**Kick-off: wheeled reception and serving robot**

A public operator of conference halls and hospital restaurants is tendering for robots that greet visitors and carry dishes. Staff walk too far with trays, and the desks are unmanned at quiet hours. We expect 500 a year. This is a middle-priced product, and bids are also scored on upkeep by site staff.

**Duty**
- Three serving levels, 10 kg on each. The upper two each take two 200 mm plates side by side.
- A guest may lean on the end of an upper level with 150 N.
- 1 m/s on level floors; fully laden, it stops from there within 0.5 m.
- Indoor floors, ramps up to 5 degrees, door sills up to 4 mm.
- An 8 hour shift at a mean draw of 76 W. Supply is 25.6 V nominal, to suit our chargers. It charges on a floor dock and by hand-held plug.

**Limits**
- It turns on the spot within a 600 mm circle.
- Height up to 1,550 mm, mass up to 60 kg unladen.
- Guest controls lie between 700 and 1,300 mm above the floor.

**People**
- It has a face that turns at least 50 degrees to either side while the dishes stay still.
- It shows a message ahead and offers a touchscreen.
- It must not drive down a stair.
- An emergency stop is in reach. One failed contact must not leave the drives live, and the robot must hold on a ramp without power.

**Interfaces**
- Touchscreen computer with VESA 75 mount.
- Stop button in a 22.3 mm panel hole (IEC 60947-5-1).

**Upkeep**
- Whatever touches dishes comes off for washing without tools.
- Battery and fuses are reached with the robot standing.

We assemble, machine and print in house. Our suppliers cast, forge, mould, form and extrude plastics and metals, cut and weld sheet, coat, and populate circuit boards.

## Design

**1. What the brief asks of the wheels**

I allow 50 kg for the robot, so it weighs 80 kg laden. On 5 degrees the slope pulls 80 × 9.81 × sin 5° = 68 N. Rolling drag takes about 18 N, and speeding up at 0.2 m/s², the most allowed on ramps, takes 16 N. Together that is 102 N, or 102 × 0.075 / 2 = 3.8 N m at each of two 150 mm wheels. Hub servo motors rated at 5 N m do it without a gearbox; 1 m/s is 127 rpm.

**2. The axle goes through the middle**

The robot must turn inside 600 mm. An axle 150 mm off centre would make a 500 mm base sweep an 800 mm circle. With the axle central, the base sweeps only its own 537 mm over the contact strips, and the torso's corners about 530 mm. Casters fore and aft hold it upright.

**3. Six wheels on the floor without springs**

- Six rigid wheels lose: a hollow under the drive wheels hands their weight to the casters.
- Sprung drive wheels lose too: a spring set for the laden 177 N per wheel pushes up a body that puts only 116 N there when empty.
- I choose a rocker on each side. The drive wheel lies 70 mm ahead of a 10 mm pin, and a trailing rear caster touches down 110 mm behind it. The front casters swivel on the bottom plate itself.

The drive wheels then carry about 45 % of the weight (estimate). At a grip of 0.43 they pull 0.45 × 785 × 0.43 = 152 N, against the 102 N needed.

The drive wheel stands 48 mm outboard of the arm and the caster 52 mm inboard. Their twists largely cancel: without the wheel's own 31 N, 146 × 48 − 93 × 52 leaves 2.2 N m on the pivot.

The arm swings 4 degrees each way between rubber buffers. At that angle the floor comes up 160 × tan 4° = 11 mm at the rear edge, but the underside is only 10 mm high. So the underside rises by 2.5 degrees from 150 mm behind the axle.

**4. Stopping, holding and stairs**

Spring-applied brakes give 4 N m per wheel, together 107 N. A laden stop from 1 m/s takes 1 / (2 × 107/80) = 0.37 m, plus 0.03 m while the relays drop. Standing on 5 degrees asks 2.6 N m per wheel. Downhill only 39 N is left for slowing, and 1 m/s would need over a metre, so the controller allows 0.5 m/s on ramps.

An estimated 8.3 degrees lifts the laden front casters. Speeding up at 0.5 m/s² on a 5 degree ramp equals 7.9, so on ramps the controller keeps to 0.2 m/s², which equals 5 + 1.2 = 6.2 degrees. It always goes down nose first, as a brake stop astern, 107 N on 785 N, equals 7.8 laden; empty, it lifts them even on the level.

The stop button has two contacts, each on its own relay in the drive supply. Either relay alone kills the rail, and the controller looks for a welded contact at every start.

A lidar looks all round through a slit above the base, but for the shadows of four spacers. Four range sensors look 18 degrees down through the same slit and meet the floor 0.6 m beyond the leading casters, more than the 0.4 m stop. Six cliff sensors at the rim back them up.

Feet lie below the lidar's plane, and the range sensors can miss them. So a contact strip, 20 mm deep, runs round the rim ahead and another astern, 22 to 39 mm above the floor. Pressed, or with a broken lead, they drop both drive relays. A laden stop from 1 m/s still takes 0.4 m, but one from 0.1 m/s takes 0.1² / (2 × 107/80) + 0.003 = 0.007 m, within the 8 mm that a strip must give after it has switched. The controller therefore allows 0.1 m/s within half a metre of people, and 0.05 m/s there down a ramp.

**5. A loop carries the dishes**

A single rear mast would hold each level as a cantilever: 98 N at 141 mm is 14 N m per level. A loop open at left and right supports both long edges and lets dishes in from either side.

- Four 20 × 1.5 mm square steel tubes, each bent to half a hoop, are welded between a 5 mm foot and a 4 mm neck plate. Cross plates of 3 mm tie them at front and rear.
- Aluminium angles on the cross plates carry 3 mm aluminium tray plates. The lowest level stands on pillars.
- The upper dishes are 470 × 296 mm, with corners rounded to 110 mm, and stay inside the base circle. Each is a closed ABS moulding that lifts off its plate.

A 150 N lean on the end of a tray plate first runs crosswise, half to each side, in the 51 mm strip outside the last windows: at most 75 × 121 / (51 × 3² / 6) = 119 MPa, under the alloy's yield of about 190. The 34 mm bands along the edges then take each half 60 mm back to the rails, at 75 × 60 / (34 × 3² / 6) = 88 MPa. For tipping I take the casters turned inward. The lean then overturns with about 150 × 0.1 = 15 N m, and the empty weight holds 490 × 0.117 = 57 N m.

**6. A head that turns around its own cables**

A motor on the neck's axis would stand where the cables must pass. So a stepper beside it turns a hollow shaft with a 16 mm bore through a 4:1 toothed belt. A 3 kg head has about 0.036 kg m². Reaching 60 degrees a second in 0.2 s asks 0.19 N m, and the drive is rated at 1.5 N m (0.42 × 4, less losses). Two ball bearings 66 mm apart carry the shaft, the lower one floating. The controller turns 60 degrees each way, and a steel pin stops the head at 65.

**7. Skins for 500 a year**

Large plain skins are vacuum-formed from ABS, with a nominal wall of 3 mm. Smaller pieces with lugs, bosses or seats are injection-moulded. Both torso shells come off one forming tool, as do both halves of the base shell.

A welded frame scatters more than a visible seam allows. Each torso shell therefore hangs on four bonded bosses that meet hollow jack screws, which take up 2 mm each way.

**8. Power and service**

A 25 Ah pack would last 8.4 hours at 76 W when new, but no longer the shift once it has lost a tenth. So the pack has 30 Ah, or 768 Wh: 10.1 hours when new, and with a fifth lost 0.8 × 30 × 25.6 / 76 still gives 8.1. With cells of size 32700 it would grow by a row of 33 mm, and the bay has 7 to spare. Sixteen 33140 cells of 15 Ah, eight in series, do with a case of 152 × 210 × 98 mm: they lie crosswise in three nested rows, 6 × 33.4 = 200 mm long and 33.4 × (1 + √3) = 91 mm high.
 The wheel covers pull off magnets and bare two screws on each side; then the base shell slides off fore and aft. The battery leaves ahead after two thumb screws. Fuses and boards are reached from the rear.

**Bought parts**

Hub motors with brakes, wheel driver, casters, battery, lidar, cameras, range sensors, contact strips, computer, displays, neck stepper, belt, bearings, stop button, seals and fasteners.

**Cables**

- The trunk crosses the slit in two bundles, climbs through the pedestal and runs between shell and liner.
- Head cables pass the hollow shaft, where they twist with the pan.
- Each motor lead crosses from arm to chassis near the axle.
- The contact strips form one loop. Its lead passes a notch in the rear rim, and the link between them lies on the rim behind the right wheel cover.
- No plug fits a socket of another voltage.

**Making**

- Laser-cut steel: bottom plate (6 mm), support plate, brackets, and the plates of pedestal and frame, which are welded to their tubes.
- Laser-cut aluminium: deck, tray and shelf plates, head frame.
- Milled aluminium: swing arms and pivot blocks.
- Turned: posts, spacers, pivot pins, neck shaft and housing.
- Vacuum-formed ABS: underside, base shell, slit trims, skirt, torso shells, liners.
- Moulded ABS: dishes, rim, head shells, neck sleeve, screen surrounds. Moulded polycarbonate: light rings, wheel arches, sensor windows.

**Assembly**

1. Wheels, arms and pivots go into the bottom plate as units, then casters and floor sensors.
2. Battery lid, driver, boards and posts follow, then underside with rim and contact strips, support plate and lower trim.
3. Deck with lidar, pedestal and skirt go on.
4. The torso frame takes neck drive, chest display and shells on the bench, and is bolted to the pedestal; the touchscreen follows.
5. Liners slide in from the sides, then rails, plates and dishes.
6. Neck sleeve and head follow.
7. Battery, base shell and wheel covers close the base.

**Check against the brief**

One change called for under the weak spots, the wider stance with ballast and pivots further astern, is still missing from the model below. It must be in before the robot is released.

| Target | Verdict |
|---|---|
| 600 mm circle | met as drawn, about 537 mm; to be measured again with wheels further out |
| 1,550 mm high | met, 1,392 mm |
| 60 kg | met by estimate, 50 kg; to be weighed with ballast |
| 10 kg per level, 150 N lean | plate at some 120 MPa under the lean; rails and frame to be tested |
| Two 200 mm plates | met, the mat is 461 × 287 mm |
| 1 m/s, stop in 0.5 m | met by calculation without ballast, 0.4 m laden; to be tested with it |
| 5 degree ramp | torque and brakes suffice without ballast; torque with it, and tipping, to be tested |
| 4 mm sill | to be tested, at 0.15 m/s |
| 8 hours at 76 W, 25.6 V | met without ballast, 10.1 hours with a new pack and 8.1 with a fifth of it lost |
| Dock and plug charging | both provided |
| Message ahead, touchscreen | both provided |
| Face turns 50 degrees | met, 60 |
| Controls at 700 to 1,300 mm | met, about 830 to 1,140 mm |
| Stairs | to be tested |
| Stop in reach | one button, at the back and 848 mm up; reach from ahead isn't shown: to be tried, with a second button there if it fails |
| Stop with one failed contact | met by the circuit; to be tested |
| VESA 75, 22.3 mm hole | met |
| Washing, service standing | met |
| Middle price | not costed |

Weak spots, and what must change:

- Speeding up on a 5 degree ramp leaves the laden front casters only 8.3 − 6.2 = 2.1 degrees before they lift, and a brake stop astern, which the level still allows from 0.3 m/s, only 8.3 − 7.8 = 0.5. Both are estimates; tipping has to be tested in both cases. Empty, the stop astern does lift them: it overturns with 41 N m, and the weight, 73 mm ahead of the pivots, holds only 490 × 0.073 = 36. With just the top level laden it is 51 against 43. So the pivots must move further astern; how far, and what share that leaves on the drive wheels, is to be worked out.
- With a fifth of its capacity lost, the pack outlasts the shift by only 0.1 hours. Still to be checked is a shift on a worn pack with the ballast aboard, which draws more.
- Empty, a sideways push of some 45 N at head height begins to lift a side. That is too little for a guest's shove, so a safe stance is missed. Ballast alone does not mend it: 8 kg at 0.12 m adds 9 N m, or 7 N at head height. Wheels and casters must stand further out as well, within 60 kg and a 600 mm circle that also holds the contact strips. To be worked out are the places of wheels, pivots and casters, the bottom plate and skins that follow them, and the ballast; a guest's shove has to be tested, and so have torque and stopping distance, as the added mass costs both.
- The contact strips feel nothing lower than 22 mm, and nothing beside the wheels. Near people the robot only creeps, which costs time in a crowd; that it stops within the strips' give has to be tested.
- Sills need a crawl, because at 0.3 m/s a 5 mm sill rocks the body onto its buffers.

design.py (build123d, millimetres) builds the pieces and their assembly, and ends with product, the parts list, where each made piece names the folder of its shop programs. Its other words: bodies: what moves as one, the first standing still; joins: how the copies of a body hold; joints: a tree, each at 0 in the pose drawn; holds_by: the pair that keeps a setting, or hand, or load; stops: copies that meet at the end of a range; couples: gears, screws, belts and cables; rolls: how it runs on the floor; cables: drawn only; order: each copy with the way it comes from, and how far; show: about six seconds of the product at work; along: threaded on before the wire is fixed; carries: the load of its use; yearly: how many are made in a year; spec: the ratings, loads, sizes and flows of such a product; drives: what moves each axis; tools: tool points with their payload. Part 1 of 4:

FILE: design.py
"""Wheeled reception and tray robot: a round two-wheel base, a loop-shaped torso with three shelves and a panning visor head."""

import math
from functools import cache

from build123d import *


# ---------------------------------------------------------------- sizes of the skin
WALL = 3  # vacuum-formed ABS
MOULD_WALL = 2.5
BOND = 0.15  # adhesive gap

# Round shells, from the axis outward: (radius, height, radius of that corner)
UNDERSIDE = [(0, 10, 0), (230, 10, 6), (236, 15, 5), (262, 15, 0)]
BASE_SHELL = [(0, 187, 0), (230.5, 187, 7), (250, 117, 530), (253, 10, 0)]
LOWER_TRIM = [(0, 191, 0), (201, 191, 4), (208, 194, 8), (216, 194, 7), (221, 191, 3), (245, 191, 0)]
UPPER_TRIM = [(0, 211, 0), (199, 211, 3), (204, 204, 6), (210, 204, 6), (215, 207, 3), (245, 207, 0)]
SKIRT = [(0, 425, 0), (161, 425, 8), (164, 345, 300), (227, 190, 0)]
UNDERSIDE_R, LOWER_TRIM_R, UPPER_TRIM_R = 245, 227, 221
TAIL_BEVEL = (150, 2.5)  # the underside rises astern from this y at this angle, to clear the foot of a ramp
RIM_R, RIM_Z, RIM_TOP, RIM_FLANGE = 248, 18.1, 44, 11
BUMPER_Z, BUMPER_T, BUMPER_END, BUMPER_LEAD = (21.5, 39), 20, 86, (14, 30)  # contact strips: heights, depth, y of their ends, and (x, height) of the lead
SHELL_FOOT, SHELL_MOUTH_R, LOWER_TRIM_MOUTH_R, UPPER_TRIM_MOUTH_R, SKIRT_FOOT = 40, 197, 178, 188, 210
WAIST = [(165, 370), (163, 405), (169, 475)]  # an arc through (radius, height)
WAIST_WAVE, WAVE_DRAFT, WAIST_GAP = [(0, 405), (82, 389.5), (170, 375)], 1, 1.5  # lower edge of the waist: (x, height), rising to front and back
STRIP_Z, STRIP_L, STRIP_H, STRIP_R = 66, 384, 28, 248.5
STRIP_OPENING = (STRIP_L + 4, STRIP_H + 2)
STRIP_FLANGE, STRIP_BACK = (396, 40), 4.9
WINDOW_X, WINDOW_L, WINDOW_H, WINDOW_T, WINDOW_PITCH, WINDOW_HOLE = 158, 64, 24, 1.5, 4.5, 3.2
SOCKET_Y, SOCKET_D, SOCKET_L, SOCKET_MOUTH, SOCKETS = 184.5, 19, 8, 16.4, [(142, STRIP_Z), (-142, STRIP_Z)]
ARCH_Z, ARCH_R, ARCH_INNER_R, ARCH_T, ARCH_FOOT, COVER_R, COVER_T = 82, 90, 56, 2.5, 20, 64, 2
COVER_BACK = ARCH_T + 2 * BOND
# Behind each wheel cover a tab of the support plate carries a screw for each half of the base shell, and the cover's magnets
HANGER_X, HANGER_LEAN, HANGER_W, HANGER_SPAN, HANGER_ROOT = 242.6, 5, 56, (-10, 36), 217
HANGER_SCREWS, HANGER_MAGNETS, COVER_MAGNET, HANGER_STANDOFF = [(11, 0), (-11, 0)], [(20, 20), (-20, 20)], (12, 3), 6

# The torso loop: half depth, lowest and highest point, fullness above and below its middle
TORSO_HALF, TORSO_MID, TORSO_DRAFT = 176, 770, 1.5
TORSO_CROWN, TORSO_RIM, TORSO_ROLL = (214, 388, 1151, 2.6, 3.05), (200, 405, 1130, 2.35, 2.75), 5
LINER_WAIST = (158, 438, 1072, 2.7, 2.9)
LOOP_STATIONS = (0, 36, 68, 96, 120, 139, 154, 166, 176, 184)
SEAM = 0.4
TAB, TABS = (18, 16, 12), [(100, 90), (-125, 90), (124, -90), (-146, -90)]  # width, bonded and lapping length; (x, angle round the loop)
NECK_R, NECK_OPENING_R, NECK_TOP = 75, 76, 1232
BOTTOM_NOTCH = (224, 108)
SLOT_Z, SLOT_L, SLOT_H, SLOT_BACK = 797, 123, 16, 5.4
CHEST_AT, CHEST_TILT = (-216, 985), 9
BEZEL_FACE, BEZEL_FOOT, BEZEL_DEPTH, BEZEL_W = (274, 164), (346, 196), 80, 308
CHEST_WINDOW, CHEST_OPENING, CHEST_MOUNT = (255, 148, 3), (262, 136), 14
CHEST_PANEL, CHEST_BOSSES = (165, 100, 10), (220, 30)  # 7 inch panel
SCREEN_AT, SCREEN_TILT = (199, 1051), 15
SCREEN, SCREEN_GLASS, SURROUND_W = (250, 181, 18), 1.5, 309
SCREEN_CASE, SCREEN_OPENING = (240, 171), (150, 170)
SURROUND = [(0, 260, -129, 95, 13), (22, 279, -143, 96, 20), (48, 300, -162, 97, 30), (85, 311, -176, 98.5, 38), (140, 316, -184, 100.5, 42)]  # depth, width, lower and upper edge, corner
STOP_Z, STOP_HOLE = 848, 22.3  # IEC 60947-5-1 panel hole
TRAY, SHELF, TRAY_H, TRAY_SKIRT = (470, 296, 110), (372, 184, 62), 10, 2.5  # length, depth, corner
TRAY_Z, SHELF_Z, MAT_T = (660, 897), 464, 1
TRAY_PLATE_T, SHELF_PLATE_T, PLATE_WINDOW, PLATE_WINDOW_PITCH = 3, 4, 56, 76

# The head, about the centre of its ear rings
HEAD_AT, HEAD_NOD = (45, 1290), 6
HEAD_HALF, HEAD_R, HEAD_FRONT, HEAD_SPLIT = 145, 74, -155, -53
HEAD_BROW, HEAD_CHIN, HEAD_CORNER, HEAD_EDGE, HEAD_CROWN, HEAD_DRAFT = 66, -72, 22, 14, 9, 1.2
BLOCK_HALF, BLOCK_TOP, BLOCK_FRONT, BLOCK_EDGE = 105, 105, -138, 5
LENS_X, LENS_Z, LENS_D = 37, 86, 30
EYE_X, EYE_D, PUPIL_D, PUPIL_T = 62, 68, 54, 2
VISOR_H, VISOR_T = 85, 3
EAR_D, EAR_H, EAR_CAP_D, EAR_CAP_T = 88, 10, 68, 1
TONGUE_L, REBATE_L, REBATE_DEPTH, TONGUE_PLAY = 3, 4, 1.2, 0.1  # at the seam

# ---------------------------------------------------------------- sizes of the inside
PLATE_R, PLATE_Z, PLATE_T = 222, 68, 6
PLATE_TOP = PLATE_Z + PLATE_T
WHEEL_X, WHEEL_D, WHEEL_W, AXLE_D, AXLE_FLATS = 190, 150, 46, 16, 14
AXLE_Z = WHEEL_D / 2
# Each swing arm is a rocker with a drive wheel ahead of its pivot and a rear caster behind it; the front casters are fixed. So the robot stands on six wheels
# without springs, and the drive wheels take 45 % of the weight: 116 N each empty, 177 N with 30 kg. At a grip of 0.43 they then pull 150 N; 5 degrees ask 86.
# Both brakes (107 N) overturn with 41 N m empty and 51 with only the top tray laden; the weight holds 69 and 83 about the front casters. A laden stop from 1 m/s takes 0.4 m.
# The controller speeds up by 0.5 m/s2, or 0.2 on ramps, and goes down them nose first. It allows 1 m/s ahead, 0.5 on ramps, 0.3 astern and for 0.6 m after a turn,
# 0.15 over sills of up to 5 mm, and 0.1 within 0.5 m of people, or 0.05 there down a ramp.
ARM_X, ARM_W, ARM_SWING, ARM_BOSS_R = 142, 20, 4, 12
PIVOT_Y, PIVOT_Z, PIN_D, BUSH_D = 70, 28, 10, 12
CAP, CAP_PITCH = (48, 12), 34
CAP_Z = AXLE_Z - AXLE_FLATS / 2 - CAP[1]
BLOCK_W, BLOCK_L, BLOCK_CROWN, BLOCK_GAP, BLOCK_SCREWS = 36, 46, 12, 22.2, (13, 16)
BLOCK_DOWEL, BLOCK_DOWEL_PITCH = (5, 16), 34  # the front one places the block, and the rear one, in a wider hole, sets the wheel's toe to about 0.1 degree
BUFFER_Y, BUFFER_D, BUFFER_H = {1: -60, -1: -70}, 15, 6  # on the bottom plate (1), and under it
TAIL_Y, TAIL_W, TAIL_T, TAIL_PAD, TAIL_PITCH = 126, 38, 6, (32, 18), 20
CASTER_X, CASTER_Y, CASTER_D, CASTER_TRAIL, CASTER_STEM, CASTER_SWEEP = 90, 162, 60, 18, (10, 20), 50
POSTS, POST_D, SPACER_D, GROMMET_D = (224, 152), 16, 14, 20
DOCK_GROMMET, SLIT_GROMMETS = (22, 105), [(-135, 92), (135, 92)]  # the trunk crosses the slit behind the rear spacers
SUPPORT_R, SUPPORT_Z, SUPPORT_T, TRIM_SCREW_R = 212, 182, 2, 190
DECK_R, DECK_Z, DECK_T, SKIRT_SCREW_R = 197, 207, 4, 144
DECK_TOP = DECK_Z + DECK_T
BATTERY, BATTERY_Y = (152, 210, 98), -85  # 16 cells of size 33140, eight in series
BATTERY_SOCKET, GAUGE_SOCKET, SOCKET_RISE = (-87, 63), (-65, 70), 4  # on its right side, near the front
LID_T, LID_W, LID_SCREWS, PAD_T = 2, 100, (176, 70), 4
LID_Z = PLATE_TOP + BATTERY[2] + PAD_T
BATTERY_STOP, BATTERY_STOP_SCREWS = (110, 18, 32), [(45, 11), (-45, 11)]  # width, foot, height
BULKHEAD_Y, BULKHEAD_T, BULKHEAD_FOOT, BULKHEAD_SCREWS = 49, 3, 22, [(55, 63), (-55, 63)]
DRIVER_Z, DRIVER, CONTROLLER_SCREWS, CONTROLLER_RISE = 131, (150, 92, 31), (140, 56), 45
POWER_Y, POWER_BOARD, POWER_SCREWS, POWER_RISE, CONTROLLER_BOARD, BOARD_T = 156, (180, 84), (132, 74), 30, (150, 66), 1.6
POWER_HOLES = [(i * POWER_SCREWS[0] / 2, j * POWER_SCREWS[1] / 2) for i in (-1, 0, 1) for j in (-1, 1)]
PAN_SCREWS = [(side * x, y) for x, y in ((171, 96), (171, -96), (38, 130), (30, -198)) for side in (1, -1)]
CLIFF_R, CLIFF_BEARINGS, CLIFF_PITCH = 214, (0, 180, 61, -61, 119, -119), 26  # degrees from straight ahead: front, rear, and ahead of and behind each wheel
# Four stair sensors look down through the scanner slit, under the lidar's plane. Each meets the floor 822 mm from the axis: 268 to the side, outboard
# of the wheels, and 0.6 m beyond the leading casters. They trip if the floor lies 350 mm further off than level; a 5 degree ramp gives 260, a step 490.
STAIR_BEARINGS, STAIR_TILT, STAIR_R, STAIR_AIM = (19, 161, -161, -19), 18, 152, (210, 199)  # aim: (radius, height) of the slit's middle
STAIR_SENSOR, STAIR_PITCH, STAIR_FOOT, STAIR_SLOT = (28, 10, 12), 18, 126, (162, 16)
CARRIER_Y, CARRIER, CARRIER_PITCH, CONTACT_X, CONTACT_W, CONTACT_T = 176, (58, 30, 55), 40, 17, 20, 1.5
LIDAR_D, LIDAR_H, LIDAR_SCREWS, LIDAR_BRIDGE, BRIDGE_SCREWS = 77, 39, (44, 44), (126, 124, 16), (152, 90)
COMPUTER, COMPUTER_SCREWS, ANTENNA_AT = (110, 88, 44), (96, 104), (45, -34)
PEDESTAL_FOOT, LEGS, PEDESTAL_TOP_Z, PEDESTAL_TOP_T = (250, 178, 4), (206, 96), 386, 8
TORSO_BOLTS, TORSO_DOWELS, TRUNK_X, TRUNK_D = (160, 160), [(0, -80), (0, 80)], 86, 40
FRAME_Z, FRAME_FOOT = PEDESTAL_TOP_Z + PEDESTAL_TOP_T, (220, 190, 5)
TUBE, TUBE_WALL, TUBE_X, TUBE_Y, TUBE_BEND, TUBE_KNEE, TUBE_SLANT, TUBE_GAP = 20, 1.5, 55, 182, 125, 22, 67, 1.5
NECK_PLATE_Z, NECK_PLATE_T, NECK_PLATE_R, NECK_GROMMET = 1122, 4, 76, (-28, -48)
CROSS_Y, CROSS_T, CROSS_HALF, CROSS_Z = TUBE_Y - TUBE / 2 - 3, 3, 90, (598, 922)
BOSS_X, BOSS_Z, BOSS_W, BOSS_L, BOSS_MITRE, BOSS_HOLE = 78, (608, 902), 16, 25.5, 8, (5, 10)
JACK, JACK_PITCH, JACK_GAP, JACK_SEAT = (10, 12, 5), 1, 4.5, (10.2, 2.5)  # thread, length and key; it sets the gap between cross plate and boss from 2.5 to 6.5
RAIL, RAIL_L, RAIL_Y, RAIL_DROP, TRAY_STUDS, STUD_PLAY = (20, 2), 320, 141, 12, (280, 258), 3  # the play takes up the welded frame's scatter
SHELF_SCREWS, PILLAR_SEAL_Z, LINER_SCREW, LINER_STANDOFF = (204, 104), 440, (13, 743), 10
SWITCH_Z, SWITCH_D, SWITCH_HEAD, SPEAKER_Z, SPEAKER_PITCH = 765, 19, 11, 708, 60
SPEAKER_GASKET, GASKET_SLANT, SWITCH_GASKET = (66, 46, 11), 3.5, (24.2, 21.5, 10)  # outside, bore, free length
# The depth camera looks down through the slot, and sees the floor from 0.8 m ahead of the casters.
DEPTH_CAMERA, DEPTH_PITCH, DEPTH_TILT, DEPTH_BEND_Z, DEPTH_RISE, DEPTH_FOOT = (84, 25, 25), 45, 20, 796, 14, (30, 785)
BRACKET_W, BRACKET_T, BRACKET_SCREWS, BRACKET_Z, VESA, PANEL_SCREWS = 88, 2, (56, 18), 894, (75, 75), (60, 40)  # VESA 75
BEARING, LOWER_BEARING, LOWER_FLOAT = (30, 42, 7), (25, 37, 7), 0.3  # 6806 and 6805
SHAFT_D, LOWER_SHAFT_D = BEARING[0] + 0.01, LOWER_BEARING[0] + 0.01  # k5
BEARING_SEAT, LOWER_SEAT = BEARING[1] - 0.01, LOWER_BEARING[1] - 0.01  # K7
HOUSING_D, HOUSING_H, HOUSING_FLANGE, HORN_H = 48, 73, (62, 5), 10
HOUSING_Z = NECK_PLATE_Z - HOUSING_FLANGE[1]
HOUSING_SCREWS, SLEEVE_SCREWS, SHAFT_SCREWS, MOTOR_SCREWS = (50, 25), [(0, -60), (-45, 40), (45, 40)], (28, 28), (31, 31)  # NEMA 17
BELT_PITCH, BELT_W, PULLEY_TEETH, PINION_TEETH, MOTOR_Y, PULLEY_Z = 3, 6, 60, 15, 46.7, 1100  # HTD 3M, 72 teeth
PULLEY_D, PINION_D = (teeth * BELT_PITCH / math.pi - 0.76 for teeth in (PULLEY_TEETH, PINION_TEETH))
SHAFT_BORE, HEAD_FLOOR_Z, PAN_RANGE, PAN_STOP = 16, 1242, 60, 65
HOME_Y, HOME_PITCH, HOME_GAP, MAGNET = -40, 20, 3, (6, 3)
DOWEL_D, STOP_PIN_L, STOP_PIN_R, STOP_PIN_RISE = 6, 14, 10, 6
DOWEL_SLIP, DOWEL_PRESS = DOWEL_D + 0.2, DOWEL_D - 0.03  # drilled, and reamed under size
FRAME_T, FACE_Y, BACK_Y, FACE_SCREWS, TIE_L, TIE_GUIDE, BACK_CORE = 2, -128, 28, (228, 36), 80, 8.5, 30.5
BOSS_Y = FACE_Y + FRAME_T + 2 * TIE_L
RING_BOARD_D, RING_BOARD_PITCH, CAMERA_PITCH = 66, 36, 26
MICROPHONE_BAR, MICROPHONE_Y, MICROPHONE_PITCH, MICROPHONE_D, TAPE_T = (150, 14, 6), -36, 40, 1.5, 1
CLEAR = {2: 2.4, 3: 3.4, 4: 4.5, 5: 5.5, 6: 6.6, 8: 9, 10: 10.5}
TAP_DRILL = {3: 2.5, 4: 3.3, 5: 4.2, 6: 5, 8: 6.8}
CLINCH_HOLE, STANDOFF_HOLE = {3: 4.2, 4: 5.4, 5: 6.4}, {3: 4.2, 4: 7.1}
STUD_L, SMA_D = 6, 6.35  # stud of a hex spacer; SMA thread 1/4-36


# ---------------------------------------------------------------- planes and sketching aids
def sin(degrees):
    return math.sin(math.radians(degrees))


def cos(degrees):
    return math.cos(math.radians(degrees))


def tan(degrees):
    return math.tan(math.radians(degrees))


def corners(size, x=0.0, y=0.0):
    """The four points of a centred rectangular pattern."""
    return [(x + i * size[0] / 2, y + j * size[1] / 2) for i in (-1, 1) for j in (-1, 1)]


def ring_of(radius, count, start=0.0):
    return [(radius * cos(start + 360 * k / count), radius * sin(start + 360 * k / count)) for k in range(count)]


def both(points):
    """The points and their images on the other side."""
    return [*points, *((-x, y) for x, y in points)]


def block(x, y, z):
    """A box between three pairs of coordinates."""
    return Solid.make_box(x[1] - x[0], y[1] - y[0], z[1] - z[0], Plane((x[0], y[0], z[0])))


def posts(plane, points, d, length, taper=0.0, mode=Mode.ADD):
    """Round bosses that rise from the plane."""
    with BuildSketch(plane) as rounds:
        with Locations(*points):
            Circle(d / 2)
    extrude(rounds.sketch, length, taper=taper, mode=mode)


def holes(plane, points, d, depth, taper=0.0):
    """Round holes that run from the plane along its normal, or against it if depth is negative."""
    posts(plane, points, d, depth, taper, Mode.SUBTRACT)


def drilled(plane, points, d, depth):
    """Blind holes with a drill's point, along the plane's normal."""
    holes(plane, points, d, depth)
    for point in points:
        add(Solid.make_cone(d / 2, 0, 0.3 * d, Plane(plane.from_local_coords((*point, depth)), z_dir=plane.z_dir)), mode=Mode.SUBTRACT)


def tapped(plane, points, d, depth):
    """Blind threads along the plane's normal, drilled deeper than they are tapped."""
    holes(plane, points, d, depth)
    drilled(plane, points, TAP_DRILL[d], depth + d / 2 + 0.5)


def turned(*profile):
    """The (radius, height) outline turned about z."""
    with BuildSketch(Plane.XZ) as section:
        with BuildLine():
            Polyline(*profile, close=True)
        make_face()
    revolve(section.sketch, Axis.Z)


def beside(line, by):
    """The (x, y, corner radius) polyline moved to its right."""
    ways = [(Vector(b[:2]) - Vector(a[:2])).normalized() for a, b in zip(line, line[1:])]
    moved = []
    for (x, y, radius), a, b in zip(line, [ways[0], *ways], [*ways, ways[-1]]):
        shift = Vector(a.Y + b.Y, -a.X - b.X) * (by / (1 + a.dot(b)))
        moved.append((x + shift.X, y + shift.Y, radius and radius + by * math.copysign(1, a.cross(b).Z)))
    return moved


def rounded_line(line):
    """Lines and tangent arcs through (x, y, corner radius), inside a BuildLine."""
    here = Vector(line[0][:2])
    for before, (x, y, radius), after in zip(line, line[1:], line[2:]):
        corner = Vector(x, y)
        a, b = (corner - Vector(before[:2])).normalized(), (Vector(after[:2]) - corner).normalized()
        reach = radius * tan(a.get_angle(b) / 2)
        Line(here, corner - a * reach)
        here = corner + b * reach
        if radius:
            TangentArc(corner - a * reach, here, tangent=a)
    Line(here, line[-1][:2])


def folded(plane, line, thickness, width):
    """Bent sheet: its section lies to the right of the line and is drawn out to both sides of the plane."""
    far = beside(line, thickness)
    with BuildSketch(plane) as section:
        with BuildLine():
            rounded_line(line)
            rounded_line(far)
            Line(line[0][:2], far[0][:2])
            Line(line[-1][:2], far[-1][:2])
        make_face()
    extrude(section.sketch, width / 2, both=True)


FRONT = Plane.XZ  # looks toward -y
CHEST = Plane((0, *CHEST_AT), x_dir=(1, 0, 0), z_dir=(0, -cos(CHEST_TILT), sin(CHEST_TILT)))
REAR_SCREEN = Plane((0, *SCREEN_AT), x_dir=(-1, 0, 0), z_dir=(0, cos(SCREEN_TILT), sin(SCREEN_TILT)))
HEAD = Location((0, *HEAD_AT), (HEAD_NOD, 0, 0))
LEVEL_IN_HEAD = Plane(HEAD.inverse())  # the floor, as the head's pieces see it
HANGER = Plane((HANGER_X, 0, ARCH_Z), x_dir=(0, 1, 0), z_dir=(cos(HANGER_LEAN), 0, sin(HANGER_LEAN)))
STACK = Plane((0, BULKHEAD_Y, DRIVER_Z), x_dir=(-1, 0, 0), z_dir=(0, 1, 0))  # wheel driver and controller stand upright, and face the rear


def level(z):
    return Plane.XY.offset(z)


# ---------------------------------------------------------------- outer bodies
def round_body(profile, depth=0.0, side=1):
    """All that lies depth or more behind a round skin, which faces up (side 1) or down (-1)."""
    line = beside(profile, side * depth)
    far = line[-1][1] - side * (30 + depth)
    with BuildPart() as body:
        with BuildSketch(Plane.XZ):
            with BuildLine():
                rounded_line(line)
                Polyline(line[-1][:2], (line[-1][0], far), (0, far), line[0][:2])
            make_face()
        revolve(axis=Axis.Z)
    return body.part


def loop_point(row, x, angle, draft):
    """A point of a loop; angle 90 is its top, 0 its front and -90 its bottom."""
    half, low, high, above, below = row
    power, height = (above, high - TORSO_MID) if sin(angle) > 0 else (below, TORSO_MID - low)
    r = (abs(cos(angle)) ** power + abs(sin(angle)) ** power) ** (-1 / power)
    y = half * r * cos(angle)
    return Vector(x, -y, TORSO_MID + (height - y * tan(draft)) * r * sin(angle))


def torso_row(x):
    t = abs(x) / TORSO_HALF
    half, low, high, above, below = (a + (b - a) * t * t for a, b in zip(TORSO_CROWN, TORSO_RIM))
    roll = TORSO_ROLL * t**10
    return half - roll, low + roll, high - roll, above, below


def torso_point(x, angle):
    return loop_point(torso_row(x), x, angle, TORSO_DRAFT)


def liner_point(x, angle):
    """The liner flares from its waist to the inside of the shells' rim."""
    t = x / TORSO_HALF
    flare = 0.36 * t + 0.2 * t**3 + 0.44 * t**7
    half, low, high, above, below = torso_row(TORSO_HALF)
    lip = 2.9 * WALL
    mouth = (half - lip, low + lip + 1.5, high - lip - 2.5, above, below)
    return loop_point([a + (b - a) * flare for a, b in zip(LINER_WAIST, mouth)], x, angle, 0)


def behind(skin, x, angle, depth):
    """The point in the same section that lies depth inside that skin."""
    along = skin(x + 0.1, angle) - skin(x - 0.1, angle)
    around = skin(x, angle + 0.1) - skin(x, angle - 0.1)
    inward = along.cross(around).normalized() * -1
    inward = Vector(0, inward.Y, inward.Z)
    return skin(x, angle) + inward * (depth / inward.dot(inward))


@cache
def torso_body(depth=0.0):
    """The front half of the torso, depth under its skin; it runs on a little past the seam."""
    past, sections = 14 + depth, []
    for x in sorted({way * x for x in LOOP_STATIONS for way in (-1, 1)}):
        points = [behind(torso_point, x, 90 - 7.5 * k, depth) for k in range(25)]
        ways = [Vector(0, way, -tan(TORSO_DRAFT)) for way in (-1, 1)]
        top, bottom = points[0] - ways[0] * past, points[-1] + ways[1] * past
        skin = Edge.make_spline(points, [way * math.pi * -points[12].Y for way in ways], parameters=[k / 24 for k in range(25)], scale=False)
        sections.append(Wire([skin, Edge.make_line(points[-1], bottom), Edge.make_line(bottom, top), Edge.make_line(top, points[0])]))
    return Solid.make_loft(sections)


@cache
def liner_body(depth=0.0):
    """The right half of the room inside the loop, grown by depth."""
    sections = []
    for x in (-20, 8, *LOOP_STATIONS[1:]):
        points = [behind(liner_point, x, -90 + 7.5 * k, -depth) for k in range(48)]
        sections.append(Wire([Edge.make_spline(points, periodic=True, parameters=[k / 48 for k in range(49)])]))
    return Solid.make_loft(sections)


def torso_plane(x, z):
    """The plane that touches the front of the torso there and looks outward."""
    angle = min((a / 20 for a in range(-1200, 1200)), key=lambda a: abs(torso_point(x, a).Z - z))
    along, around = torso_point(x + 1, angle) - torso_point(x - 1, angle), torso_point(x, angle + 0.1) - torso_point(x, angle - 0.1)
    return Plane(torso_point(x, angle), x_dir=along, z_dir=along.cross(around))


def wave_body(rise=0.0):
    """All that lies under the wavy line between skirt and waist."""
    line = [(-x, z + rise) for x, z in WAIST_WAVE[:0:-1]] + [(x, z + rise) for x, z in WAIST_WAVE]
    reach, foot = line[-1][0] + 90, SKIRT_FOOT - 50
    with BuildPart() as body:
        with BuildSketch(FRONT) as section:
            with BuildLine():
                Spline(*line, tangents=[(1, 0), (1, 0)])
                Polyline(line[-1], (reach, line[-1][1]), (reach, foot), (-reach, foot), (-reach, line[0][1]), line[0])
            make_face()
        for way in (-1, 1):
            extrude(section.sketch, reach, dir=(0, way, tan(WAVE_DRAFT)))
    return body.part


def waist_body(depth=0.0):
    arc = [(r - depth, z) for r, z in WAIST]
    with BuildPart() as body:
        with BuildSketch(Plane.XZ):
            with BuildLine():
                ThreePointArc(*arc)
                Polyline(arc[-1], (0, arc[-1][1]), (0, arc[0][1]), arc[0])
            make_face()
        revolve(axis=Axis.Z)
    return body.part.rotate(Axis.Z, 90)


def bezel_body(depth=0.0):
    with BuildPart() as body:
        for plane, (length, height) in ((CHEST, BEZEL_FACE), (CHEST.offset(-BEZEL_DEPTH), BEZEL_FOOT)):
            with BuildSketch(plane):
                SlotOverall(length - 2.2 * depth, height - 2.06 * depth)
        loft(ruled=True)
        if depth:
            split(bisect_by=CHEST.offset(-CHEST_WINDOW[2] - depth), keep=Keep.BOTTOM)
    return body.part


def surround_body(depth=0.0):
    with BuildPart() as body:
        for back, width, low, high, corner in SURROUND:
            with BuildSketch(REAR_SCREEN.offset(-back)):
                with Locations((0, (low + high + 0.18 * depth) / 2)):
                    RectangleRounded(width - 2.15 * depth, high - low - 2.18 * depth, corner - depth)
        loft()
        if depth:
            split(bisect_by=REAR_SCREEN.offset(-depth), keep=Keep.BOTTOM)
        else:
            fillet(body.faces().sort_by(Axis(REAR_SCREEN.origin, REAR_SCREEN.z_dir))[-1].edges(), 3)
    return body.part


def head_side(y, half=HEAD_HALF):
    """Half the head's width at y: it narrows both ways from the seam."""
    return half - abs(y - HEAD_SPLIT) * tan(HEAD_DRAFT)


def head_outline(way, depth):
    """Side outline of the front (way -1) or rear half of the head, as (y, z, corner), and of the camera block on it."""
    seam, start = HEAD_R + 1.5, HEAD_SPLIT - way * 25
    if way < 0:
        run = (start - HEAD_FRONT) / (HEAD_SPLIT - HEAD_FRONT)
        head = [(start, HEAD_CHIN - (seam + HEAD_CHIN) * run, 0), (HEAD_FRONT, HEAD_CHIN, HEAD_CORNER), (HEAD_FRONT, HEAD_BROW, HEAD_CORNER), (start, HEAD_BROW + (seam - HEAD_BROW) * run, 0)]
        hood = [(BLOCK_FRONT, 20, 0), (BLOCK_FRONT, BLOCK_TOP - 2, BLOCK_EDGE + 1), (start, BLOCK_TOP + 0.6, 0)]
    else:
        head = [(start, seam + 0.7, 0), (HEAD_R, HEAD_R - 2, HEAD_R - 6), (HEAD_R, 2 - HEAD_R, HEAD_R - 6), (start, -seam - 0.7, 0)]
        hood = [(start, BLOCK_TOP + 0.8, 0), (36, BLOCK_TOP - 3, 62), (66, 5, 0)]
    return beside(head, depth), beside(hood, depth)


@cache
def head_body(way, depth=0.0):
    """The front (way -1) or rear half of the head with its camera block, depth under the skin; it runs on past the seam."""
    head, hood = head_outline(way, depth)
    start, end = head[0][0], HEAD_SPLIT + way * 150
    with BuildPart() as skull:
        for x in (-HEAD_HALF - 5, 0, HEAD_HALF + 5):
            drop = HEAD_CROWN * (x / HEAD_HALF) ** 2
            with BuildSketch(Plane.YZ.offset(x)):
                with BuildLine():
                    line = [(start if not r else y, z, r and max(r, HEAD_CORNER - depth)) for y, z, r in beside(head, drop)]
                    rounded_line(line)
                    Line(line[-1][:2], line[0][:2])
                make_face()
        loft()
    with BuildPart() as camera_block:
        with BuildSketch(Plane.YZ):
            with BuildLine():
                rounded_line(hood)
                low, high = sorted((hood[0][:2], hood[-1][:2]), key=lambda point: point[1])
                Polyline(low, (high[0], low[1]), high)
            make_face()
        extrude(amount=BLOCK_HALF + 5, both=True)
    solids = []
    for blank, half, edge in ((skull, HEAD_HALF, HEAD_EDGE), (camera_block, BLOCK_HALF, BLOCK_EDGE)):
        with BuildPart() as body:
            add(blank.part)
            for side in (-1, 1):
                flank = Plane((side * (half - depth), HEAD_SPLIT, 0), z_dir=(side, way * tan(HEAD_DRAFT), 0))
                split(bisect_by=flank, keep=Keep.BOTTOM)
            rims = [e for f in body.faces().filter_by(GeomType.PLANE) if abs(f.normal_at().X) > 0.9 for e in f.edges()]
            fillet([e for e in rims if abs(e.center().Y - start) > 2 and (blank is skull or e.center().Z > 25)], edge - depth)
        solids.append(body.part)
    return solids[0] + solids[1]


def face_y(x):
    """Where the front of the head lies at x."""
    return HEAD_FRONT + HEAD_CROWN * (x / HEAD_HALF) ** 2


def visor_body(out):
    """The head's plan, grown by out."""
    half, back = head_side(HEAD_FRONT + HEAD_CROWN) + out, 10
    with BuildPart() as body:
        with BuildSketch(level(-VISOR_H)) as plan:
            with BuildLine():
                ThreePointArc((-half, face_y(half) - out), (0, HEAD_FRONT - out), (half, face_y(half) - out))
                wide = half + (back - face_y(half)) * tan(HEAD_DRAFT)
                Polyline((half, face_y(half) - out), (wide, back + out), (-wide, back + out), (-half, face_y(half) - out))
            make_face()
            fillet(plan.vertices().group_by(Axis.Y)[0], HEAD_EDGE - 1 + out)
        extrude(amount=2 * VISOR_H)
    return body.part


def side_cone(radius, taper):
    """A round outline about the wheel cover's axis; a positive taper narrows it outward."""
    return Solid.make_cone(radius + 60 * tan(taper), radius - 20 * tan(taper), 80, Plane((190, 0, ARCH_Z), z_dir=(1, 0, 0)))


def stadium(length, height, x=0.0, taper=1.0):
    """A slot-shaped prism through the front of the base."""
    with BuildPart() as body:
        for y, grow in ((130, 80 * tan(taper)), (260, -50 * tan(taper))):
            with BuildSketch(FRONT.offset(y)):
                with Locations((x, STRIP_Z)):
                    SlotOverall(length + 2 * grow, height + 2 * grow)
        loft(ruled=True)
    return body.part


def drum(radius):
    return Solid.make_cylinder(radius, 2 * STRIP_Z + 40, Plane((0, 0, -20), x_dir=(0, 1, 0), z_dir=(0, 0, 1)))


# ---------------------------------------------------------------- base skin
CASTERS = corners((2 * CASTER_X, 2 * CASTER_Y))
CLIFF_AT = [(CLIFF_R * sin(bearing), -CLIFF_R * cos(bearing)) for bearing in CLIFF_BEARINGS]


def wheel_openings():
    with BuildSketch() as openings:
        with Locations(*both([(WHEEL_X, 0)])):
            RectangleRounded(WHEEL_W + 10, 124, 8)
        with Locations(*CASTERS):
            Circle(CASTER_SWEEP)
        with Locations((0, CARRIER_Y - 3)):
            RectangleRounded(CARRIER[0] + 6, CARRIER[1] + 12, 4)
        with Locations(*CLIFF_AT):
            Circle(8)
    return openings.sketch


def pan_body(profile, depth=0.0):
    """All that lies depth or more above the underside."""
    start, angle = TAIL_BEVEL
    bevel = Plane((0, start, profile[0][1]), x_dir=(1, 0, 0), z_dir=(0, -sin(angle), cos(angle))).offset(depth)
    return round_body(profile, depth, -1) - drum(UNDERSIDE_R - 4).split(bevel, Keep.BOTTOM)


def make_underside():
    with BuildPart() as pan:
        add(pan_body(UNDERSIDE))
        add(pan_body(UNDERSIDE, WALL), mode=Mode.SUBTRACT)
        Cylinder(UNDERSIDE_R, 2 * RIM_TOP, mode=Mode.INTERSECT)
        extrude(wheel_openings(), RIM_TOP, mode=Mode.SUBTRACT)
        holes(Plane.XY, PAN_SCREWS, CLEAR[4], RIM_TOP)
    return pan.part


def make_rim():
    """Half of the grey rim; the halves meet behind the wheel covers."""
    lean, shelf = (RIM_TOP - RIM_Z) * tan(1), RIM_Z + WALL
    with BuildPart() as rim:
        turned((RIM_R - RIM_FLANGE, RIM_Z), (RIM_R - 0.5, RIM_Z), (RIM_R + 0.3, shelf), (RIM_R + 0.3 - lean, RIM_TOP), (RIM_R - 2.2, RIM_TOP), (RIM_R - 3, shelf), (RIM_R - RIM_FLANGE + 0.2, shelf))
        add(block((-300, 300), (-300, -SEAM), (0, 100)), mode=Mode.INTERSECT)
        add(block((BUMPER_LEAD[0] - 2, BUMPER_LEAD[0] + 2), (-300, -200), (BUMPER_LEAD[1] - 2, 2 * RIM_TOP)), mode=Mode.SUBTRACT)  # for the contact strip's lead
    return rim.part


def make_contact_strip():
    """Bonded on half of the rim; it ends short of the wheel arches."""
    (low, high), r = BUMPER_Z, RIM_R + 0.3 + BOND
    tip = r + BUMPER_T
    with BuildPart() as bumper:
        turned((r, low), (tip - 4, low), (tip, low + 4), (tip, high - 4), (tip - 4, high), (r - (high - low) * tan(1), high))
        add(block((-300, 300), (-300, -BUMPER_END), (0, 100)), mode=Mode.INTERSECT)
    return bumper.part


MAGNET_TOP = HANGER.offset(COVER_MAGNET[1] + BOND)
PEGS = [tuple(MAGNET_TOP.from_local_coords(point))[1:] for point in HANGER_MAGNETS]


def shell_holes():
    """The holes behind the wheel covers, each for a screw or a peg, as (plane that looks inward, points, d)."""
    screw_seat, peg_seat = HANGER.offset(HANGER_STANDOFF + WALL).reverse(), Plane.YZ.offset(HANGER_X + 9).reverse()
    (across, up), (y, z) = HANGER_SCREWS[1], PEGS[1]
    return [(Plane(Rot(0, 0, turn) * seat.location), [(way * a, b)], d) for turn, way in ((0, 1), (180, -1))
            for seat, a, b, d in ((screw_seat, across, up, CLEAR[4]), (peg_seat, y, -z, COVER_MAGNET[0] + 1))]


def make_base_shell():
    """The front half; turned round, it is the rear half too. It slides off with its flange between support plate and lower trim. The seam lies behind the wheel arches"""
    with BuildPart() as shell:
        add(round_body(BASE_SHELL))
        add(block((-300, 300), (-300, -SEAM / 2), (SHELL_FOOT, 200)), mode=Mode.INTERSECT)
        add(round_body(BASE_SHELL, WALL), mode=Mode.SUBTRACT)
        holes(level(SUPPORT_Z), [(0, 0)], 2 * SHELL_MOUTH_R, 10)
        with BuildSketch(FRONT):
            with Locations((0, STRIP_Z)):
                SlotOverall(*STRIP_OPENING)
        extrude(amount=300, mode=Mode.SUBTRACT)
        for plane, points, d in shell_holes():
            holes(plane, points, d, 10)
    return shell.part


def make_strip():
    """The grey band in the base, with a flange behind the shell; each ultrasonic sensor stops on a shoulder, at the throat of a horn."""
    mouth, shoulder = FRONT.offset(SOCKET_Y), FRONT.offset(SOCKET_Y + SOCKET_L)
    with BuildPart() as strip:
        add(drum(STRIP_R) & stadium(STRIP_L, STRIP_H))
        add(round_body(BASE_SHELL, WALL + BOND) & stadium(*STRIP_FLANGE, taper=0))
        add(round_body(BASE_SHELL, STRIP_BACK), mode=Mode.SUBTRACT)
        with BuildPart(mode=Mode.PRIVATE) as sockets:
            posts(mouth, SOCKETS, SOCKET_D + 3.6, 30, taper=-2.5)
        add(sockets.part & drum(STRIP_R - 1))
        holes(mouth, SOCKETS, SOCKET_D, SOCKET_L, taper=0.6)
        holes(mouth, SOCKETS, SOCKET_D + 0.8, 1, taper=25)
        holes(shoulder, SOCKETS, SOCKET_MOUTH, 22, taper=-7)
    return strip.part


def make_base_window():
    """A grille, two fifths open, for the ultrasonic sensor behind it."""
    with BuildPart() as window:
        add(drum(STRIP_R + 0.1 + WINDOW_T) & stadium(WINDOW_L, WINDOW_H, WINDOW_X))
        add(drum(STRIP_R + 0.1), mode=Mode.SUBTRACT)
        for x in (WINDOW_X + i * WINDOW_PITCH for i in range(-5, 6)):
            column = [(x, STRIP_Z + (j + 0.5) * WINDOW_PITCH) for j in range(-2, 2)]
            holes(FRONT.offset(math.sqrt(STRIP_R**2 - x**2) - 2), column, WINDOW_HOLE, 8, taper=-1)
    return window.part


def base_body(out):
    return round_body(BASE_SHELL, -out).rotate(Axis.Z, 90)


def base_layer(inner, outer):
    """A layer over the base shell's skin, on the right-hand side."""
    return (base_body(outer) & block((200, 300), (-110, 110), (ARCH_FOOT, 176))) - base_body(inner)


def make_wheel_arch():
    with BuildPart() as arch:
        add(base_layer(BOND, BOND + ARCH_T))
        add(side_cone(ARCH_R, 1.5), mode=Mode.INTERSECT)
        add(side_cone(ARCH_INNER_R, -1.5), mode=Mode.SUBTRACT)
        add(block((200, 300), (-27, 27), (0, ARCH_Z)), mode=Mode.SUBTRACT)  # blunt feet
    return arch.part


def make_wheel_cover():
    """Bonded on its arch. Two pegs with magnets pass through the shell; the pair is pulled off by the gap at its lower edge."""
    with BuildPart() as cover:
        add(base_layer(COVER_BACK, COVER_BACK + COVER_T) & side_cone(COVER_R, 1.5))
        with BuildPart(mode=Mode.PRIVATE) as pegs:
            posts(Plane.YZ.offset(HANGER_X), PEGS, COVER_MAGNET[0] - 0.2, 14, taper=-0.6)
            holes(Plane.YZ.offset(HANGER_X), PEGS, COVER_MAGNET[0] - 2.4, 14, taper=0.6)
            split(bisect_by=MAGNET_TOP)
        add(pegs.part & base_body(COVER_BACK + 1))
    return cover.part


def make_lower_trim():
    with BuildPart() as trim:
        add(round_body(LOWER_TRIM))
        add(round_body(LOWER_TRIM, WALL), mode=Mode.SUBTRACT)
        Cylinder(LOWER_TRIM_R, 2 * DECK_TOP, mode=Mode.INTERSECT)
        holes(level(SUPPORT_Z), [(0, 0)], 2 * LOWER_TRIM_MOUTH_R, 20)
        holes(level(SUPPORT_Z), ring_of(TRIM_SCREW_R, 6), CLEAR[4], 20)
    return trim.part


def upper_trim_mouth():
    """The opening in the upper trim, with four tabs that a driver reaches through the skirt."""
    with BuildSketch() as mouth:
        Circle(UPPER_TRIM_MOUTH_R)
        with PolarLocations(SKIRT_SCREW_R + 30, 4):
            SlotOverall(82, 28, mode=Mode.SUBTRACT)
        fillet([v for v in mouth.vertices() if math.hypot(v.X, v.Y) > UPPER_TRIM_MOUTH_R - 1], 6)
    return mouth.sketch


def make_upper_trim():
    with BuildPart() as trim:
        add(round_body(UPPER_TRIM, side=-1))
        add(round_body(UPPER_TRIM, WALL, -1), mode=Mode.SUBTRACT)
        Cylinder(UPPER_TRIM_R, 4 * DECK_TOP, mode=Mode.INTERSECT)
        extrude(upper_trim_mouth(), 2 * DECK_TOP, mode=Mode.SUBTRACT)
        holes(level(DECK_Z), ring_of(SKIRT_SCREW_R, 4), CLEAR[4], 20)
    return trim.part


def make_skirt():
    with BuildPart() as skirt:
        add(round_body(SKIRT))
        split(bisect_by=level(SKIRT_FOOT + 0.2))
        add(round_body(SKIRT, WALL), mode=Mode.SUBTRACT)
        add(wave_body(), mode=Mode.INTERSECT)
    return skirt.part


def make_waist():
    """Half of the bright collar, bonded under a torso shell."""
    with BuildPart() as waist:
        add(waist_body())
        add(block((-200, 200), (-200, -SEAM), (300, 500)), mode=Mode.INTERSECT)
        add(waist_body(WALL), mode=Mode.SUBTRACT)
        add(wave_body(WAIST_GAP), mode=Mode.SUBTRACT)
        add(torso_body(-BOND), mode=Mode.SUBTRACT)
    return waist.part


# ---------------------------------------------------------------- torso skin
@cache
def torso_shell():
    """What both shells share: the formed half, open for the neck and for the frame's foot."""
    with BuildPart() as shell:
        add(torso_body())
        add(block((-TORSO_HALF, TORSO_HALF), (-300, -SEAM / 2), (300, 1200)), mode=Mode.INTERSECT)
        add(torso_body(WALL), mode=Mode.SUBTRACT)
        holes(level(1100), [(0, 0)], 2 * NECK_OPENING_R, 100)
        add(block((-BOTTOM_NOTCH[0] / 2, BOTTOM_NOTCH[0] / 2), (-BOTTOM_NOTCH[1], 10), (350, 450)), mode=Mode.SUBTRACT)
    return shell.part


def front_openings():
    with BuildSketch(FRONT) as openings:
        with Locations((0, CHEST_AT[1])):
            SlotOverall(*CHEST_OPENING)
        with Locations((0, SLOT_Z)):
            SlotOverall(SLOT_L + 0.8, SLOT_H + 0.8)
    return openings.sketch


def rear_openings():
    with BuildSketch(FRONT) as openings:
        with Locations((0, SCREEN_AT[1] - 28)):
            RectangleRounded(*SCREEN_OPENING, 15)
        with Locations((0, STOP_Z)):
            Circle(STOP_HOLE / 2)
    return openings.sketch


def make_front_shell():
    with BuildPart() as shell:
        add(torso_shell())
        extrude(front_openings(), 300, mode=Mode.SUBTRACT)
    return shell.part


def make_rear_shell():
    """Formed on the front shell's tool and turned round on the robot."""
    with BuildPart() as shell:
        add(torso_shell())
        extrude(rear_openings(), 300, mode=Mode.SUBTRACT)
    return shell.part


TAB_SECTION = [(-TAB[1], 0), (-TAB[1], -WALL), (TAB[2], -WALL), (TAB[2], -1), (0, 0)]


def make_seam_tab():
    """Bonded inside one shell; its bevelled end leads the other shell flush"""
    with BuildPart() as tab:
        with BuildSketch(Plane.YZ):
            Polygon(*TAB_SECTION, align=None)
        extrude(amount=TAB[0] / 2, both=True)
    return tab.part


SOUND_HOLES = [(x, SPEAKER_Z + z) for x in (7, 16) for z in (-13.5, -4.5, 4.5, 13.5)]
RAIL_HOLES = [(BOSS_X, z - RAIL_DROP) for z in TRAY_Z]
LINER_HOLES = [(SOUND_HOLES, 5), (RAIL_HOLES, 16), ([LINER_SCREW], CLEAR[4]), ([(0, SWITCH_Z)], SWITCH_D + 5)]
SHELF_HOLE_D = 12


def make_liner():
    """The right half of the blue lining; turned round, it is the left half too."""
    with BuildPart() as liner:
        add(liner_body(WALL))
        add(block((SEAM, TORSO_HALF), (-300, 300), (300, 1200)), mode=Mode.INTERSECT)
        add(liner_body(), mode=Mode.SUBTRACT)
        for points, d in LINER_HOLES:
            holes(FRONT.offset(-200), points, d, 400)
        holes(level(FRAME_Z), corners(SHELF_SCREWS)[2:], SHELF_HOLE_D, 80)
    return liner.part


def make_rim_seal():
    """Sponge on the back of the liner's rim: it shuts the gap to the shells and centres the liner in them"""
    x = TORSO_HALF - 1
    front = [behind(torso_point, x, -90 + 7.5 * k, WALL - 1) for k in range(25)]
    outline = Edge.make_spline([*front, *(Vector(x, -p.Y, p.Z) for p in front[-2:0:-1])], periodic=True, parameters=[k / 48 for k in range(49)])
    with BuildPart() as seal:
        extrude(Face(Wire([outline])), 4, dir=(-1, 0, 0))
        add(liner_body(WALL), mode=Mode.SUBTRACT)
    return seal.part


def seam_band(first, last, half, depths):
    """A band along the liners' seam, between two angles round the loop and two depths behind their face."""
    sections = []
    for x in (-half, 0, half):
        rows = [[behind(liner_point, abs(x), first + (last - first) * k / 36, -depth) + Vector(x - abs(x), 0, 0) for k in range(37)] for depth in depths]
        inner, outer = (Edge.make_spline(row, parameters=list(range(37))) for row in rows)
        sections.append(Wire([inner, Edge.make_line(rows[0][-1], rows[1][-1]), outer, Edge.make_line(rows[1][0], rows[0][0])]))
    return Solid.make_loft(sections, ruled=True)


def seam_seal(first, last):
    """An H-profile that takes the edges of both liners"""
    with BuildPart() as seal:
        for depths in ((-1, 0.1), (WALL - 0.1, WALL + 1)):
            add(seam_band(first, last, 4, depths))
        add(seam_band(first + 0.1, last - 0.1, SEAM + 0.1, (-0.5, WALL + 0.5)))
    return seal.part


def gate_lands(width):
    """Takes the tips off a plinth's flanks, so that a gate can be cut flush there."""
    return block((-width / 2, width / 2), (-300, 300), (800, 1200))


def make_bezel():
    length, height, thick = CHEST_WINDOW
    floor = CHEST.offset(-thick - MOULD_WALL)
    with BuildPart() as bezel:
        add(bezel_body())
        add(bezel_body(MOULD_WALL), mode=Mode.SUBTRACT)
        add(torso_body(-BOND), mode=Mode.SUBTRACT)
        with BuildSketch(CHEST):
            SlotOverall(length + 11, height + 9)
        extrude(amount=-thick, mode=Mode.SUBTRACT)
        with BuildSketch(CHEST):
            RectangleRounded(CHEST_PANEL[0] + 2, CHEST_PANEL[1] + 2, 2)
        extrude(amount=-10, mode=Mode.SUBTRACT)
        posts(floor, corners(CHEST_BOSSES), 7.5, thick + MOULD_WALL - CHEST_MOUNT, taper=1)
        holes(CHEST.offset(-CHEST_MOUNT), corners(CHEST_BOSSES), 2.3, 9)
        add(gate_lands(BEZEL_W), mode=Mode.INTERSECT)
    return bezel.part


def make_bright_ring():
    """The plated bead that frames the chest window in the bezel."""
    length, height, thick = CHEST_WINDOW
    with BuildPart() as ring:
        with BuildSketch(level(0)):
            SlotOverall(length + 10.4, height + 8.4)
        extrude(amount=thick + 1.2, taper=1.5)
        with BuildSketch():
            SlotOverall(length + 0.6, height + 0.6)
        extrude(amount=thick + 1.2, taper=-1.5, mode=Mode.SUBTRACT)
        fillet(ring.edges().group_by(Axis.Z)[-1], 1.5)
    return ring.part


def make_chest_window():
    with BuildPart() as window:
        with BuildSketch():
            SlotOverall(*CHEST_WINDOW[:2])
        extrude(amount=CHEST_WINDOW[2])
    return window.part


def slot_drum(depth):
    """The torso's crown across the slot, as a cylinder depth under it."""
    radius = TORSO_HALF**2 / (2 * (TORSO_CROWN[0] - TORSO_RIM[0]))
    return Solid.make_cylinder(radius - depth, 120, Plane((0, radius - TORSO_CROWN[0], SLOT_Z - 60), x_dir=(0, 1, 0), z_dir=(0, 0, 1)))


def slot_prism(grow):
    with BuildPart() as prism:
        with BuildSketch(FRONT.offset(TORSO_CROWN[0] - 14)):
            with Locations((0, SLOT_Z)):
                SlotOverall(SLOT_L + 0.4 + 2 * grow, SLOT_H + 0.4 + 2 * grow)
        extrude(amount=16, taper=1)
    return prism.part


def make_slot_insert():
    with BuildPart() as insert:
        add(slot_prism(0) & slot_drum(0.3))
        add(slot_prism(5) & slot_drum(WALL + 0.4))
        add(slot_drum(SLOT_BACK), mode=Mode.SUBTRACT)
        add(slot_prism(-2) & slot_drum(2.3), mode=Mode.SUBTRACT)
    return insert.part


def rear_torso_body(depth=0.0):
    return torso_body(depth).rotate(Axis.Z, 180)


def make_surround():
    """The plinth that blends the touchscreen into the back; the rim of the glass bears on its face."""
    with BuildPart() as surround:
        add(surround_body())
        add(surround_body(MOULD_WALL), mode=Mode.SUBTRACT)
        add(rear_torso_body(-BOND), mode=Mode.SUBTRACT)
        with BuildSketch(REAR_SCREEN):
            RectangleRounded(SCREEN_CASE[0] + 1, SCREEN_CASE[1] + 1, 4.5)
        extrude(amount=-MOULD_WALL - 0.5, mode=Mode.SUBTRACT)
        add(gate_lands(SURROUND_W), mode=Mode.INTERSECT)
    return surround.part

def tray_of(size):
    """A dish without holes, which lifts off for washing; its skirt fits over the plate that it rests on."""
    length, depth, corner = size
    with BuildPart() as tray:
        with BuildSketch():
            RectangleRounded(length, depth, corner)
        extrude(amount=TRAY_H, taper=1)
        fillet(tray.edges().group_by(Axis.Z)[-1], 1)
        for z, sink, taper in ((TRAY_H, TRAY_SKIRT + MOULD_WALL - TRAY_H, 5), (0, TRAY_SKIRT, 1.5)):
            with BuildSketch(level(z)):
                RectangleRounded(length - 2 * WALL, depth - 2 * WALL, corner - WALL)
            extrude(amount=sink, taper=taper, mode=Mode.SUBTRACT)
        for z in (TRAY_SKIRT, TRAY_SKIRT + MOULD_WALL):
            fillet(tray.edges().filter_by_position(Axis.Z, z - 0.1, z + 0.1), 0.8)
    return tray.part


def make_tray():
    return tray_of(TRAY)


def make_shelf():
    return tray_of(SHELF)


def plate_of(tray, thickness, windows):
    """The plate that carries a dish out to its ends"""
    length, depth, corner = tray
    with BuildPart() as plate:
        with BuildSketch():
            RectangleRounded(length - 2 * WALL - 2, depth - 2 * WALL - 2, corner - WALL - 1)
            with GridLocations(PLATE_WINDOW_PITCH, PLATE_WINDOW_PITCH, *windows):
                RectangleRounded(PLATE_WINDOW, PLATE_WINDOW, 12, mode=Mode.SUBTRACT)
        extrude(amount=thickness)
    return plate.part


def make_tray_plate():
    with BuildPart() as plate:
        add(plate_of(TRAY, TRAY_PLATE_T, (5, 3)))
        holes(Plane.XY, corners(TRAY_STUDS), 4, TRAY_PLATE_T)
    return plate.part


SHELF_SINK = 9.2  # for ISO 10642 M4


def make_shelf_plate():
    with BuildPart() as plate:
        add(plate_of(SHELF, SHELF_PLATE_T, (4, 1)))
        with Locations(*((x, y, SHELF_PLATE_T) for x, y in corners(SHELF_SCREWS))):
            CounterSinkHole(CLEAR[4] / 2, SHELF_SINK / 2, counter_sink_angle=90)
    return plate.part


def mat_size(tray):
    return tray[0] - 9, tray[1] - 9, tray[2] - 4.5


def mat(tray):
    with BuildPart() as sheet:
        with BuildSketch():
            RectangleRounded(*mat_size(tray))
        extrude(amount=MAT_T)
    return sheet.part


def make_tray_mat():
    return mat(TRAY)


def make_shelf_mat():
    return mat(SHELF)


# ---------------------------------------------------------------- neck and head skin
SLEEVE_Z = NECK_PLATE_Z + NECK_PLATE_T
SLEEVE_H = NECK_TOP - SLEEVE_Z
SLEEVE_FOOT_R = NECK_R + 0.2 - SLEEVE_H * tan(0.6)


def make_neck_sleeve():
    """A tube on three lugs; the head overlaps it as a dust lip."""
    height, foot, bore = SLEEVE_H, SLEEVE_FOOT_R, SLEEVE_FOOT_R - 2.8
    with BuildPart() as sleeve:
        turned((foot, 0), (NECK_R + 0.2, height), (bore + height * tan(1.05), height), (bore, 0))
        for x, y in SLEEVE_SCREWS:
            reach = math.hypot(x, y)
            with BuildSketch():
                with Locations(Rot(0, 0, math.degrees(math.atan2(y, x))) * Pos((reach - 8 + foot - 1.5) / 2, 0)):
                    RectangleRounded(foot - 1.5 - reach + 8, 16, 1)
            extrude(amount=MOULD_WALL)
        holes(Plane.XY, SLEEVE_SCREWS, CLEAR[3], MOULD_WALL)
    return sleeve.part


def neck_opening():
    return Solid.make_cylinder(NECK_R + 1.3, 55, LEVEL_IN_HEAD.offset(NECK_TOP - 50))


def seam_slice(front, rear):
    """A slice of the head, between two distances behind its seam."""
    return block((-200, 200), (HEAD_SPLIT + front, HEAD_SPLIT + rear), (-200, 200))


def head_shell(way):
    """One half of the head, hollow and open for the neck. The rear half's tongue lies in a rebate of the front half, and holds the seam flush."""
    with BuildPart() as shell:
        add(head_body(way))
        split(bisect_by=Plane((0, HEAD_SPLIT + way * SEAM / 2, 0), z_dir=(0, way, 0)))
        if way > 0:
            add(head_body(-1, REBATE_DEPTH + TONGUE_PLAY) & seam_slice(-TONGUE_L, SEAM / 2))
        else:
            add(head_body(-1, REBATE_DEPTH) & seam_slice(-REBATE_L, 1), mode=Mode.SUBTRACT)
        add(head_body(way, MOULD_WALL), mode=Mode.SUBTRACT)
        add(neck_opening(), mode=Mode.SUBTRACT)
    return shell.part


FACE = FRONT.offset(-FACE_Y)
BACK, BACK_BOSSES = FRONT.offset(-BACK_Y), FRONT.offset(-BOSS_Y)
BROW, LENSES = FRONT.offset(-BLOCK_FRONT), both([(LENS_X, LENS_Z)])
MICROPHONES = [(MICROPHONE_PITCH * (k - 1.5), 0) for k in range(4)]
EAR_HOLES = [([(0, -RING_BOARD_PITCH / 2), (0, RING_BOARD_PITCH / 2)], CLEAR[3]), ([(0, 0)], 12)]


def ear_plane(side):
    return Plane((side * head_side(0), 0, 0), x_dir=(-tan(HEAD_DRAFT), side, 0), z_dir=(side, tan(HEAD_DRAFT), 0))


def roof_plane():
    """The inside of the camera block's roof over the microphones, looking out."""
    front, rear = (Vector(0, y, z) for y, z, _ in head_outline(1, MOULD_WALL)[1][:2])
    way = (rear - front).normalized()
    return Plane(front + way * ((MICROPHONE_Y - front.Y) / way.Y), x_dir=(1, 0, 0), z_dir=(0, -way.Z, way.Y))


def make_head_front():
    with BuildPart() as shell:
        add(head_shell(-1))
        with BuildPart(mode=Mode.PRIVATE) as wells:
            posts(FACE, corners(FACE_SCREWS), 13, 30, taper=-1)
        add(wells.part & head_body(-1, 1))
        holes(FACE, corners(FACE_SCREWS), CLEAR[4], 10)
        holes(FACE.offset(MOULD_WALL), corners(FACE_SCREWS), 8, 30, taper=-1)
        holes(FACE, both([(EYE_X, 0)]), EYE_D + 8, 40)
        posts(BROW.offset(-1), LENSES, LENS_D + 2.6, -4, taper=1)
        holes(BROW, LENSES, LENS_D + 0.4, -3)
        holes(BROW, LENSES, LENS_D - 8, -6)
    return shell.part


def head_rear_moulding():
    with BuildPart() as shell:
        add(head_shell(1))
        with BuildPart(mode=Mode.PRIVATE) as bosses:
            posts(BACK_BOSSES, corners(FACE_SCREWS), 9, -40, taper=-0.5)
        add(bosses.part & head_body(1, 1))
        holes(BACK_BOSSES, corners(FACE_SCREWS), BOSS_HOLE[0], -BACK_CORE, taper=0.6)  # cored to the wall
    return shell.part


def make_head_rear():
    with BuildPart() as shell:
        add(head_rear_moulding())
        for side in (-1, 1):
            for points, d in EAR_HOLES:
                holes(ear_plane(side).offset(1), points, d, -6)
        holes(roof_plane().offset(-1), MICROPHONES, MICROPHONE_D, MOULD_WALL + 2)
    return shell.part


TAPE, TAPE_HOLE = (*MICROPHONE_BAR[:2], 2), 3


def make_microphone_tape():
    """Double-sided foam tape that seals each capsule to its own port"""
    with BuildPart() as tape:
        with BuildSketch():
            RectangleRounded(*TAPE)
        extrude(amount=TAPE_T)
        holes(Plane.XY, MICROPHONES, TAPE_HOLE, TAPE_T)
    return tape.part


def make_visor():
    """The black band: across the face and back along both sides to the ear rings."""
    rise = -HEAD_FRONT * tan(0.7)
    with BuildPart() as visor:
        add(visor_body(BOND + VISOR_T))
        add(visor_body(BOND) + block((-140, 140), (0, 30), (-VISOR_H, VISOR_H)), mode=Mode.SUBTRACT)
        with BuildSketch(Plane.YZ):
            Polygon((HEAD_FRONT - 5, -VISOR_H / 2), (-14, -VISOR_H / 2 - rise), (-14, VISOR_H / 2 + rise), (HEAD_FRONT - 5, VISOR_H / 2), align=None)
            Circle(EAR_D / 2 + 0.6, mode=Mode.SUBTRACT)
        extrude(amount=HEAD_HALF + 10, both=True, mode=Mode.INTERSECT)
        holes(FACE, both([(EYE_X, 0)]), EYE_D + 0.8, 40)
    return visor.part
